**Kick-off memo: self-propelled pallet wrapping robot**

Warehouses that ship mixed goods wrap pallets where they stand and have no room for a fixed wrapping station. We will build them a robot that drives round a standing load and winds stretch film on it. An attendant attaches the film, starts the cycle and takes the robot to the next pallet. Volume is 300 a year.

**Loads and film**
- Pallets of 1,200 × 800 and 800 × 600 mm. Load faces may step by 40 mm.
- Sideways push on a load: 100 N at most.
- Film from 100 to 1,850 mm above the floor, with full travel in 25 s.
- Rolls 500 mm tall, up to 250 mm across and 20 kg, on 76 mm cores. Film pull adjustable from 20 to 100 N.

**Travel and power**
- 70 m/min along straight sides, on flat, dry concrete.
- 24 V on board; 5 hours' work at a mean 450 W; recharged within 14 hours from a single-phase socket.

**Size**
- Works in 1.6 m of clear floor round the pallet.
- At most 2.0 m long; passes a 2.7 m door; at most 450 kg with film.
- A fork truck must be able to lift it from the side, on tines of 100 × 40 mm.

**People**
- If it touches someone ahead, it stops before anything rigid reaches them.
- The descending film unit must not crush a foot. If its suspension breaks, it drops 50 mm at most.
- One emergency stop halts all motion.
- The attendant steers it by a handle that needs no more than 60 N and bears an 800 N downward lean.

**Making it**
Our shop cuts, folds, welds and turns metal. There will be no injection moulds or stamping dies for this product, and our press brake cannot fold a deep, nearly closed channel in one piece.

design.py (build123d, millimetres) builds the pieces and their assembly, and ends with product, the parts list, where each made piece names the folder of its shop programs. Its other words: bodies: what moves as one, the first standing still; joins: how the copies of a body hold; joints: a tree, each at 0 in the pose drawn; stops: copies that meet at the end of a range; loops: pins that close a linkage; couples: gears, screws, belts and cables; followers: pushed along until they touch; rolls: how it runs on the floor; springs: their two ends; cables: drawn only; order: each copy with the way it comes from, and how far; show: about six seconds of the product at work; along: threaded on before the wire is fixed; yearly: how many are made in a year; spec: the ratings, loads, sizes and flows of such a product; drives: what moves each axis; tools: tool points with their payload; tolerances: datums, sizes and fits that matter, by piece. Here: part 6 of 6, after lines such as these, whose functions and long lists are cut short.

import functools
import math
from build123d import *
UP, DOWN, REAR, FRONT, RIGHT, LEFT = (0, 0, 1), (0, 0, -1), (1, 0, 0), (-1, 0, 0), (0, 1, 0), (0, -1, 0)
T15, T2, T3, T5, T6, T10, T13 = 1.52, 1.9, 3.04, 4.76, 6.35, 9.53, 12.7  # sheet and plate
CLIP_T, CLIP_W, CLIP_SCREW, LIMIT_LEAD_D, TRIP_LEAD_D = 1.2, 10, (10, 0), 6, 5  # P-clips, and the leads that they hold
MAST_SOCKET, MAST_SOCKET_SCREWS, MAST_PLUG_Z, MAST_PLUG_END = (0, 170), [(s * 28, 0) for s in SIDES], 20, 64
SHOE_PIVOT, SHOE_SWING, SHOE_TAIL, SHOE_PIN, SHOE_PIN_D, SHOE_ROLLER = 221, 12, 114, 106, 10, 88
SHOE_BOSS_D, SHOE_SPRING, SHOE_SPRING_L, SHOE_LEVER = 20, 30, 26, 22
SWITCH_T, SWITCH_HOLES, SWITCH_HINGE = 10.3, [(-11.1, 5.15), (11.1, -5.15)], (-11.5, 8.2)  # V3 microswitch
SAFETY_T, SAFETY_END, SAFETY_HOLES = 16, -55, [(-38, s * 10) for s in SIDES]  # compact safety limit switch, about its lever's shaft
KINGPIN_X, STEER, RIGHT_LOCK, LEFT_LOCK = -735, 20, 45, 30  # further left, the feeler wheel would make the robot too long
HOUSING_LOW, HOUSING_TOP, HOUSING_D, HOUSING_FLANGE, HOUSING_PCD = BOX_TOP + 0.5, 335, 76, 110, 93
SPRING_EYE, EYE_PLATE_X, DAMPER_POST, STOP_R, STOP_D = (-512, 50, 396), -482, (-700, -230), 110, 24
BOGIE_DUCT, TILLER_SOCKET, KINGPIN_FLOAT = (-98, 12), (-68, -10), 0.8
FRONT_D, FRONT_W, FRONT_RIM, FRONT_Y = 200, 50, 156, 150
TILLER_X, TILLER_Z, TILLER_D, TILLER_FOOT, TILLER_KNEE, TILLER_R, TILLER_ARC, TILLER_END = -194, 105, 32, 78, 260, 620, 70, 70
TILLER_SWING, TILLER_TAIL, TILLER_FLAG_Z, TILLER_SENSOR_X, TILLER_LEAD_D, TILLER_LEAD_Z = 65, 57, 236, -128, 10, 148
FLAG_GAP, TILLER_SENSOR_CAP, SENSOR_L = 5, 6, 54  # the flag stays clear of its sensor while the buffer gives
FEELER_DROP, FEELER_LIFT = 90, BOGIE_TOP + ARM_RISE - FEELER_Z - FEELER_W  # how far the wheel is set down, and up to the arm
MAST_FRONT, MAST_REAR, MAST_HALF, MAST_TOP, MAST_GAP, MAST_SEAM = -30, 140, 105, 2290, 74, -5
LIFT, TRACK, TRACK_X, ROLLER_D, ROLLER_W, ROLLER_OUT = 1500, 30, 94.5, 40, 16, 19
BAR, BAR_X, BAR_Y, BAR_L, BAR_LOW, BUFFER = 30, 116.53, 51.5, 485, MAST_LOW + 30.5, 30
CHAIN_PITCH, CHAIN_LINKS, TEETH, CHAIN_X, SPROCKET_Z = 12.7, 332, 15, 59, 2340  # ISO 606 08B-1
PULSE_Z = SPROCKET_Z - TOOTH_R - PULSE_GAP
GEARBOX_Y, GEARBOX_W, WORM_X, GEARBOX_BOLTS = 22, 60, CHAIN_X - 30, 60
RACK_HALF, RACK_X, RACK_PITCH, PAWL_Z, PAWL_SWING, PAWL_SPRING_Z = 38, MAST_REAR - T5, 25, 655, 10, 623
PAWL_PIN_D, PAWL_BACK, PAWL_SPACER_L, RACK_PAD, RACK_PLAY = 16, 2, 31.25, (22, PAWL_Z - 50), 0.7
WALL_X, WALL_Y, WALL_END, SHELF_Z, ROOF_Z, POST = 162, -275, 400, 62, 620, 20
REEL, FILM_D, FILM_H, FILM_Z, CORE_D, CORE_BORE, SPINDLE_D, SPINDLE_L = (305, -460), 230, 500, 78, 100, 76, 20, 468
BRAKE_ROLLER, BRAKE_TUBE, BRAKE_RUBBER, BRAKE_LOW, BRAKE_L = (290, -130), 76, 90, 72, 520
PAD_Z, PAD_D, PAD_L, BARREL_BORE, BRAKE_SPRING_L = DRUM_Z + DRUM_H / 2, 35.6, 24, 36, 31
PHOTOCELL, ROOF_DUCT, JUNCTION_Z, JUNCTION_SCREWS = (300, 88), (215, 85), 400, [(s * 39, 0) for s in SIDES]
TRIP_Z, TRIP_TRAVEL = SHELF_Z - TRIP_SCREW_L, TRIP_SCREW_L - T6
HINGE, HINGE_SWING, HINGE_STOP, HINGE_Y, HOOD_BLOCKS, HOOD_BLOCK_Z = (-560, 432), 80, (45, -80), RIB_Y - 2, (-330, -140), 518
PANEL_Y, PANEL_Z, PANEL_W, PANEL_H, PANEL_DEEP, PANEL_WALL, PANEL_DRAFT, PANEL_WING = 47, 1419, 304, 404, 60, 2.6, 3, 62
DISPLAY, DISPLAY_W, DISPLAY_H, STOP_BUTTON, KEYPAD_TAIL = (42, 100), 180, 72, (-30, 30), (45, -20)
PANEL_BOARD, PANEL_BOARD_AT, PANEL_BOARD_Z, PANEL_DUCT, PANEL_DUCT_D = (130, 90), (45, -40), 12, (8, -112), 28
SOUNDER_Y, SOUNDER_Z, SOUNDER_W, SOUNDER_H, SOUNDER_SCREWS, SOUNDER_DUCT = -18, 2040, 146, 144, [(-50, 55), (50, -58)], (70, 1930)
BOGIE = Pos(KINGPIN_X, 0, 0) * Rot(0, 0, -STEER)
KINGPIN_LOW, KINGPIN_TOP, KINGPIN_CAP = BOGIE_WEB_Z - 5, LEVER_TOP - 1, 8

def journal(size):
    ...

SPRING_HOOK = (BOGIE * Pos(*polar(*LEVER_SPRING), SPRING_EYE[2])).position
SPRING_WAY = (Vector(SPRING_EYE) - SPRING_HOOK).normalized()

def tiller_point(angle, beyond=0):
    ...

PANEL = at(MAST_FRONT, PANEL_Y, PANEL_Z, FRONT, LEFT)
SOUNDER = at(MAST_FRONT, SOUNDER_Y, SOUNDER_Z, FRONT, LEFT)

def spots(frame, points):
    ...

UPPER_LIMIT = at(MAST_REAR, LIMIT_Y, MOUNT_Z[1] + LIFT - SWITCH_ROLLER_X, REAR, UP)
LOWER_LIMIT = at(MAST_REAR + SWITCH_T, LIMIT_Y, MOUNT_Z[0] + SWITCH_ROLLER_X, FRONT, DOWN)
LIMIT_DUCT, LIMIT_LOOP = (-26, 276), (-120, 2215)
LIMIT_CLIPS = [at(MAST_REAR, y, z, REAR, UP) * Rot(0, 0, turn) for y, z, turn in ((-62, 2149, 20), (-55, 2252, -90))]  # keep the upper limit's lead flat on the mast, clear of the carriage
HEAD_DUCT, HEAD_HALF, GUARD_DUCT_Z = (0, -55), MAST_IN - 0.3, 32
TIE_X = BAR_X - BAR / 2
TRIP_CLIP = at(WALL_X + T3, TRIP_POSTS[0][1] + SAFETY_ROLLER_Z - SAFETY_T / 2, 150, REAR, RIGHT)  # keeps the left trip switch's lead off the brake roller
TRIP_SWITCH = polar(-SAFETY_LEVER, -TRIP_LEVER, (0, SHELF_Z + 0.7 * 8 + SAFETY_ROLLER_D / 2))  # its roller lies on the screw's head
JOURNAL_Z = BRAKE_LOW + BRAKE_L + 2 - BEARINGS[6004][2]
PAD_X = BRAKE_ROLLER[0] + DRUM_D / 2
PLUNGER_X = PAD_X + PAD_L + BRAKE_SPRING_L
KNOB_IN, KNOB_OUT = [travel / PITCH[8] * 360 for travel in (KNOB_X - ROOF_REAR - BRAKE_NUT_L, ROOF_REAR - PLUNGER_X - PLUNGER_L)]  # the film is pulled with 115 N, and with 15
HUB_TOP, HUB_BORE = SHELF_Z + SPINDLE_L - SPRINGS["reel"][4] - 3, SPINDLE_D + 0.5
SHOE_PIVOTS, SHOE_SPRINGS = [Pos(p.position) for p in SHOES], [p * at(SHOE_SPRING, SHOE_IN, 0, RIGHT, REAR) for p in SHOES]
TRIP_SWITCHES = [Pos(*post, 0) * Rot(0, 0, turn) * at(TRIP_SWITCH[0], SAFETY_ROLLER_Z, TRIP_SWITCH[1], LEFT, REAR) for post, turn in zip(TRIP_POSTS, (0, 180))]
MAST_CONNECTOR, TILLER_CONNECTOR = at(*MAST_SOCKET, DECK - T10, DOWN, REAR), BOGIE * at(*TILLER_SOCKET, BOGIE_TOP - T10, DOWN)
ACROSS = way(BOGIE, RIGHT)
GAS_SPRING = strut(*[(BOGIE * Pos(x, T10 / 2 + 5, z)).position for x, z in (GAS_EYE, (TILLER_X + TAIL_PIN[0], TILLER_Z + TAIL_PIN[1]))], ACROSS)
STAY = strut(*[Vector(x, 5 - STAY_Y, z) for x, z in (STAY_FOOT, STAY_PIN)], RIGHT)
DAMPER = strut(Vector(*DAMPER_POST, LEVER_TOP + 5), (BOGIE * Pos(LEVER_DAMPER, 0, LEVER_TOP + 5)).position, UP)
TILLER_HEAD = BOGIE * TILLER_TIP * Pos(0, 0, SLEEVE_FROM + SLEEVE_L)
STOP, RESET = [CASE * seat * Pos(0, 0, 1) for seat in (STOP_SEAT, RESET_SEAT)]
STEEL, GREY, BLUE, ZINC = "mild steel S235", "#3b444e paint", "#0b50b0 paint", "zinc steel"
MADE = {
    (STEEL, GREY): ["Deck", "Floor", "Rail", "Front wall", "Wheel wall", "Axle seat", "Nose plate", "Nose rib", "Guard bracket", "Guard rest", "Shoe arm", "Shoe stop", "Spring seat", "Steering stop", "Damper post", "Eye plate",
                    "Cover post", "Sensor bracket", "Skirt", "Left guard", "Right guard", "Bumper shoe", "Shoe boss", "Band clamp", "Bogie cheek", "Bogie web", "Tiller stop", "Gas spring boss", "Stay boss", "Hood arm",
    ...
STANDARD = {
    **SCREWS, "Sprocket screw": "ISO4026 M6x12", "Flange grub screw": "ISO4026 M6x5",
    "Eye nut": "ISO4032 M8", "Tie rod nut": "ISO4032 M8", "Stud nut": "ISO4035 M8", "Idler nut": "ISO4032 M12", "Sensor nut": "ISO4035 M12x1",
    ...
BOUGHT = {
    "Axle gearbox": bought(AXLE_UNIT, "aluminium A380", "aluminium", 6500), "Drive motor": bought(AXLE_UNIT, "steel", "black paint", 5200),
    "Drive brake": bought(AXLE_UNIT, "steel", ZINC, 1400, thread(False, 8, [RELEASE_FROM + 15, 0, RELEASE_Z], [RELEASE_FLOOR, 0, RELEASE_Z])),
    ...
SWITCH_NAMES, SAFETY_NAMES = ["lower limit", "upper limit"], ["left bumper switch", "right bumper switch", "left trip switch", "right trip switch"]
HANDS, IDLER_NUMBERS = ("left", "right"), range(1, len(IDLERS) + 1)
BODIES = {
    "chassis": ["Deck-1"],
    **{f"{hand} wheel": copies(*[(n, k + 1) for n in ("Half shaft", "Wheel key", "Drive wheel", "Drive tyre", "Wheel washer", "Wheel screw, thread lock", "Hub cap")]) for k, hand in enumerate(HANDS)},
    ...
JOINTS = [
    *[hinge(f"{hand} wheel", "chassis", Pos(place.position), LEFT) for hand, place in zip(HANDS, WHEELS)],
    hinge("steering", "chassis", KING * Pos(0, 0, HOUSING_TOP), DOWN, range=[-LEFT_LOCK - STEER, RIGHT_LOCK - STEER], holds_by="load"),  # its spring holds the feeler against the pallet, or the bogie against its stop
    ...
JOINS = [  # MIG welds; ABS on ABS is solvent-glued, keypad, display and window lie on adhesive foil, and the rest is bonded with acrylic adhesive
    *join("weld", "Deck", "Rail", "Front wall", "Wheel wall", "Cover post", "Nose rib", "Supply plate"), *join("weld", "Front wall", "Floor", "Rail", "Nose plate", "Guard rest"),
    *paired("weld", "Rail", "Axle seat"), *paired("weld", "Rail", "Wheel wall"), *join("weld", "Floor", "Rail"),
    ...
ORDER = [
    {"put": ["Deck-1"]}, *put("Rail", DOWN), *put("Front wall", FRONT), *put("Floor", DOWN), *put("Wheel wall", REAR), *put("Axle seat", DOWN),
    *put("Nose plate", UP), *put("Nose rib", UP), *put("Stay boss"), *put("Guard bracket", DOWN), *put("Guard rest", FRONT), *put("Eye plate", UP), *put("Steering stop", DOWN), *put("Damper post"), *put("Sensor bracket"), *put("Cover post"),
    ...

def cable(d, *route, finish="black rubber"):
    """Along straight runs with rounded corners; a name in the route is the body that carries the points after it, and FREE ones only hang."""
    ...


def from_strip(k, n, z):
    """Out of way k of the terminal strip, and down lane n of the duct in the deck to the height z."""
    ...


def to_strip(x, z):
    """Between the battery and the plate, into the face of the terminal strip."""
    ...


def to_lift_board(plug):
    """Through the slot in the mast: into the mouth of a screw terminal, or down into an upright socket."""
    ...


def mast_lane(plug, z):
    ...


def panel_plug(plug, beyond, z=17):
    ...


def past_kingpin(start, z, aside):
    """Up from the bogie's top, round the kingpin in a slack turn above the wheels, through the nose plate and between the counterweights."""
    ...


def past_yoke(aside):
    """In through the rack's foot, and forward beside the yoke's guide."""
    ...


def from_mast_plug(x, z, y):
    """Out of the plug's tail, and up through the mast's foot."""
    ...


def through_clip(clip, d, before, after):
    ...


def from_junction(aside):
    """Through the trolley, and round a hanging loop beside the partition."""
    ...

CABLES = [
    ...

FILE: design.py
    cable(4, "tiller", *spots(TILLER_HEAD, [(0, 0, 0), (0, 0, -12)]), *spots(BOGIE, [tuple(tiller_point(a)) for a in range(TILLER_ARC, -1, -14)]),
          *spots(BOGIE, [(TILLER_X - 4, -4, TILLER_LEAD_Z), (TILLER_X + 2, 26, TILLER_LEAD_Z), (TILLER_X + 40, 14, TILLER_LEAD_Z)]),
          "steering", *spots(BOGIE, [(-125, -12, 135), (-115, -14, 78), (*TILLER_SOCKET, 78)]), *spots(TILLER_CONNECTOR, [(0, 0, 42)])),  # and their common lead
    cable(4, "steering", *spots(TILLER_CONNECTOR, [(0, 0, -15)]), *past_kingpin(TILLER_SOCKET, 236, -2.5), *to_strip(-190, 362)),  # and on from their socket
    *[cable(d, *from_strip(k, n, z - 20), (x, 224, z), (x, MAST_SOCKET[1] + 18, z)) for d, k, n, x, z in ((8, 3, 0.8, 7, 190), (10, 4, 9.2, -7, 196))],  # lift supply and control cores, to the mast's socket
    cable(8, *from_mast_plug(-5.5, 5.5, 68), (-15, 68, 400), (-15, 68, PANEL_Z - 195), *spots(PANEL, [(4, PANEL_DUCT[1], -28), (4, PANEL_DUCT[1], 18), panel_plug("trunk", -9, 18)])),  # trunk to the panel board
    cable(8, *from_mast_plug(5.5, 5.5, 68), (-15, 57, 400), (-15, 57, 1900), mast_lane("supply", 2000), *to_lift_board("supply")),  # lift supply
    cable(5, *from_mast_plug(-5.5, -5.5, 52), (-15, 33, 400), (-15, 33, 1270), *spots(PANEL, [(9, PANEL_DUCT[1] - 8, -15), (9, PANEL_DUCT[1] - 8, 34), (-40, -100, 34), (-40, 100, 34)]), *spots(STOP, [(-10, 0, -47)])),  # second channel and reset
    cable(3, *spots(RESET, [(0, 0, -34), (0, 0, -56)]), *spots(STOP, [(10, 0, -66), (10, 0, -47)])),  # reset button, by way of the stop button's lead
    cable(4, *from_junction(2.1), (8, 53.6, 1245), (-15, 49, 1245), (-15, 49, 400), *from_mast_plug(5.5, -5.5, 52)[::-1]),  # trip switches' channels
    cable(TRIP_LEAD_D, "lift", *spots(TRIP_SWITCHES[0], [(SAFETY_END, 0, SAFETY_T / 2)]), *through_clip(TRIP_CLIP, TRIP_LEAD_D, TRIP_CLIP.position.Z - TRIP_SWITCH[1], 25), (196, -15, 300), (185, -15, JUNCTION_Z - 32)),  # left trip switch
    cable(TRIP_LEAD_D, "lift", *spots(TRIP_SWITCHES[1], [(SAFETY_END - x, y, SAFETY_T / 2) for x, y in ((0, 0), (22, 0), (22, 45))]), (194, 15, 135), (185, 15, 300), (185, 15, JUNCTION_Z - 32)),  # right trip switch
    cable(4, "lift", (PHOTOCELL[0] - 14, PHOTOCELL[1], 655), (*ROOF_DUCT, 655), (*ROOF_DUCT, 580), (185, 15, 530), (185, 15, JUNCTION_Z + 32)),
    cable(6, *spots(PANEL, [panel_plug("link", -9), panel_plug("link", -34), (15, PANEL_DUCT[1], 17), (15, PANEL_DUCT[1], -20)]), mast_lane("link", 1500), *to_lift_board("link")),  # panel board to lift board
    cable(8, (WORM_X, 54, 2118), (WORM_X, 54, 2050), mast_lane("motor", 2050), *to_lift_board("motor")),  # lift motor
    cable(6, *spots(SOUNDER, [(-100, -72, 24), (-112, -98, 40)]), (MAST_FRONT - 30, *SOUNDER_DUCT), (MAST_FRONT + 22, *SOUNDER_DUCT), mast_lane("sounder", 2000), *to_lift_board("sounder")),  # sounder
    cable(4, *from_junction(-2.1), (8, 45, 1215), (-12, 43, 1240), (-12, 20, 1275), mast_lane("photocell", 1400), *to_lift_board("photocell")),  # and on from the junction box
    cable(4, (CHAIN_X, 0, PULSE_Z - SENSOR_L), (CHAIN_X, 0, 2215), (CHAIN_X, -30, 2190), (10, -30, 2090), mast_lane("pulse", 2090), *to_lift_board("pulse")),  # pulse sensor
    cable(4, *spots(LOWER_LIMIT, [(22, -1.5, SWITCH_T / 2)]), *past_yoke(-2.1), mast_lane("lower", LIMIT_DUCT[1]), *to_lift_board("lower")),  # lower limit
    cable(4, *spots(LOWER_LIMIT, [(x, y, SWITCH_T / 2) for x, y in ((-9, -16), (-9, -30), (60, -30))]), *past_yoke(2.1), (12, -10, 300), *from_mast_plug(0, -10, 46)[::-1]),  # in series with it, the enable relay for down
    cable(LIMIT_LEAD_D, *spots(UPPER_LIMIT, [(22, -1.5, SWITCH_T / 2)]), *through_clip(LIMIT_CLIPS[0], LIMIT_LEAD_D, 40, 62), (MAST_REAR + CLIP_T + LIMIT_LEAD_D / 2, *LIMIT_LOOP), *through_clip(LIMIT_CLIPS[1], LIMIT_LEAD_D, 26, 11),
          (164, HEAD_DUCT[1], MAST_TOP + GUARD_DUCT_Z), (*HEAD_DUCT, MAST_TOP + GUARD_DUCT_Z), (*HEAD_DUCT, 2200), (12, -70, 2075), mast_lane("upper", 2075), *to_lift_board("upper")),  # upper limit
    cable(5, *spots(STOP, [(0, 0, -47), (0, 0, -90)]), *spots(PANEL, [panel_plug("stop", 45), panel_plug("stop", 9)])),  # stop button
    cable(4, *spots(PANEL, [(DISPLAY[0], DISPLAY[1] - 32.5, 47), (DISPLAY[0], 48, 47), panel_plug("display", 30), panel_plug("display", 9)])),  # display
    cable(1, *spots(PANEL, [(*KEYPAD_TAIL, PANEL_DEEP), panel_plug("keypad", 0, 20)])),  # the keypad's flat tail
]

product = {
    "name": "Self-propelled pallet wrapping robot",
    "yearly": 300,
    "pieces": {**{name: {"folder": name.lower().replace(" ", "_"), "material": material, "finish": finish} for (material, finish), names in MADE.items() for name in names},
               **{name: {"bought": size, **({"finish": ZINC} if size.startswith("ISO7380") else {})} for name, size in STANDARD.items()}, **BOUGHT},
    "bodies": BODIES,
    "joins": JOINS,
    "joints": JOINTS,
    "stops": [{"joint": "steering", "at": RIGHT_LOCK - STEER, "between": ["Bogie top-1", "Steering stop-1"]}, {"joint": "steering", "at": -LEFT_LOCK - STEER, "between": ["Bogie top-1", "Steering stop-2"]},
              {"joint": "tiller", "at": 0, "between": ["Tiller tube-1", "Tiller buffer-1"]}, {"joint": "tiller", "at": TILLER_SWING, "between": ["Tiller tail-1", "Tiller stop-1"]},
              *[{"joint": f"{hand} shoe", "at": end, "between": [f"Bumper shoe-{k}", f"Shoe stop-{2 * k - 1 + n}"]} for k, hand in enumerate(HANDS, 1) for n, end in enumerate((0, SHOE_SWING))],
              {"joint": "trip plate", "at": 0, "between": ["Trip screw-1", "Carriage shelf-1"]}, {"joint": "trip plate", "at": TRIP_TRAVEL, "between": ["Trip plate-1", "Carriage shelf-1"]},
              *[{"joint": "hood", "at": end, "between": [f"Hood arm-{k}", f"Hinge stop-{k}"]} for end in (0, HINGE_SWING) for k in (1, 2)],
              {"joint": "pawl", "at": PAWL_SWING, "between": ["Pawl-1", "Trolley tie-2"]}, {"joint": "feeler height", "at": FEELER_LIFT, "between": ["Feeler tyre-1", "Feeler arm-1"]},
              {"joint": "brake knob", "at": KNOB_IN, "between": ["Brake knob-1", "Brake nut-1"]}, {"joint": "brake knob", "at": -KNOB_OUT, "between": ["Brake plunger-1", "Brake nut-1"]}],
    "loops": [{"between": ["gas spring rod", "tiller"], "at": list(GAS_SPRING[1].position), "axis": list(ACROSS)}, {"between": ["stay rod", "hood"], "at": list(STAY[1].position), "axis": RIGHT},
              {"between": ["damper rod", "steering"], "at": list(DAMPER[1].position), "axis": UP}],
    "couples": [{"follows": "sprocket", "drive": "lift", "between": ["Drive sprocket-1", "Chain lug-1"], "belt": "Chain-1"},
                {"follows": "chain idler", "drive": "sprocket", "between": ["Idler sprocket-1", "Drive sprocket-1"], "belt": "Chain-1"}],
    "followers": [{"joint": name, "between": [f"Switch lever-{k + 1}", cam], "toward": -1} for k, (name, cam) in enumerate(zip(SWITCH_NAMES, ("Carriage spacer-1", "Carriage spacer-3")))]
                 + [{"joint": name, "between": [f"Safety switch lever-{k + 1}", cam], "toward": -1} for k, (name, cam) in enumerate(zip(SAFETY_NAMES, ("Bumper shoe-1", "Bumper shoe-2", "Trip screw-4", "Trip screw-5")))]
                 + [{"joint": "pawl", "between": ["Pawl-1", "Chain-1"], "toward": 1}],
    "springs": [*[{"copy": f"Bumper spring-{k}", "from": ["chassis", list((seat * Pos(0, 0, -SHOE_SPRING_L)).position)], "to": [f"{hand} shoe", list(seat.position)]}
                  for k, (hand, seat) in enumerate(zip(HANDS, SHOE_SPRINGS), 1)],
                {"copy": "Reel spring-1", "from": ["lift", [*REEL, HUB_TOP + 3]], "to": ["lift", [*REEL, SHELF_Z + SPINDLE_L]]},
                {"copy": "Steering spring-1", "from": ["steering", list(SPRING_HOOK + SPRING_WAY * 8)], "to": ["chassis", list(Vector(SPRING_EYE) - SPRING_WAY * 9)]},
                {"copy": "Pawl spring-1", "from": ["lift", [TIE_X + T6, 0, PAWL_SPRING_Z]], "to": ["pawl", [BAR_X + PAWL_BACK, 0, PAWL_SPRING_Z]]},
                {"copy": "Brake spring-1", "from": ["lift", [PAD_X + PAD_L, BRAKE_ROLLER[1], PAD_Z]], "to": ["brake knob", [PLUNGER_X, BRAKE_ROLLER[1], PAD_Z]]}],
    "rolls": {"along": FRONT, "wheels": [[f"{hand} wheel", f"Drive tyre-{k + 1}"] for k, hand in enumerate(HANDS)] + [[f"{hand} front wheel", f"Front tyre-{k + 1}"] for k, hand in enumerate(HANDS)]},
    # The axle gives 35 N m steady and 100 at peak, shared by its differential; the lift's 25 N m acts on a sprocket of radius 30.5
    "drives": [*[{"joint": f"{hand} wheel", "by": ["Axle gearbox-1", f"Half shaft-{k + 1}"], "rated": 17.5, "peak": 50, "speed": 610, "brake": True} for k, hand in enumerate(HANDS)],
               {"joint": "lift", "by": ["Lift gearmotor-1", "Lift shaft-1"], "rated": 818, "peak": 1400, "speed": 79, "brake": True}],
    "tools": [{"on": "Lower hub-1", "at": [*REEL, FILM_Z + FILM_H / 2], "payload_kg": 20}],
    "tolerances": {**{name: {"general": "ISO 2768-mK", "features": [{"at": [0, 0, z], "size": "JS6"} for z in seats]}  # the bearing seats
                      for name, seats in (("Kingpin housing", (8, HOUSING_TOP - HOUSING_LOW - 8)), ("Roller plug", (4,)), ("Idler cap", (4,)))},
                   **{name: {"general": "ISO 2768-mK", "features": [{"at": [-journal(size) / 2, 0, z], "size": "js6"}]}  # the journals
                      for name, size, z in (("Kingpin", 6206, HOUSING_LOW - KINGPIN_LOW + 8), ("Stub axle", 6204, FRONT_Y + 7), ("Feeler pin", 6204, 7), ("Roller pin", 6201, 0),
                                            ("Roller stub", 6004, BRAKE_LOW - SHELF_Z + 4), ("Roller journal", 6204, ROOF_Z + 20 - JOURNAL_Z))}},
    "cables": CABLES,
    "order": ORDER,
    "show": [{"move": {"steering": -STEER - 15}, "seconds": 0.5}, {"move": {"steering": -STEER}, "seconds": 0.3},
             {"move": {"roll": 700, "lift": LIFT / 2, "reel": 350, "brake roller": -890, "idler 1": 2000, "idler 2": 2000, "idler 3": 2000, "feeler wheel": 290}, "seconds": 2, "steady": True},
             {"move": {"roll": 1400, "lift": LIFT, "reel": 700, "brake roller": -1780, "idler 1": 4000, "idler 2": 4000, "idler 3": 4000, "feeler wheel": 580}, "seconds": 2, "steady": True},
             {"move": {"steering": RIGHT_LOCK - STEER, "lift": LIFT / 2}, "seconds": 1}, {"move": {"steering": 0, "lift": 0, "tiller": TILLER_SWING}, "seconds": 1.2}],
    "spec": {"grams": 346000, "volts": 24, "watts": 450, "run_hours": 5},
}
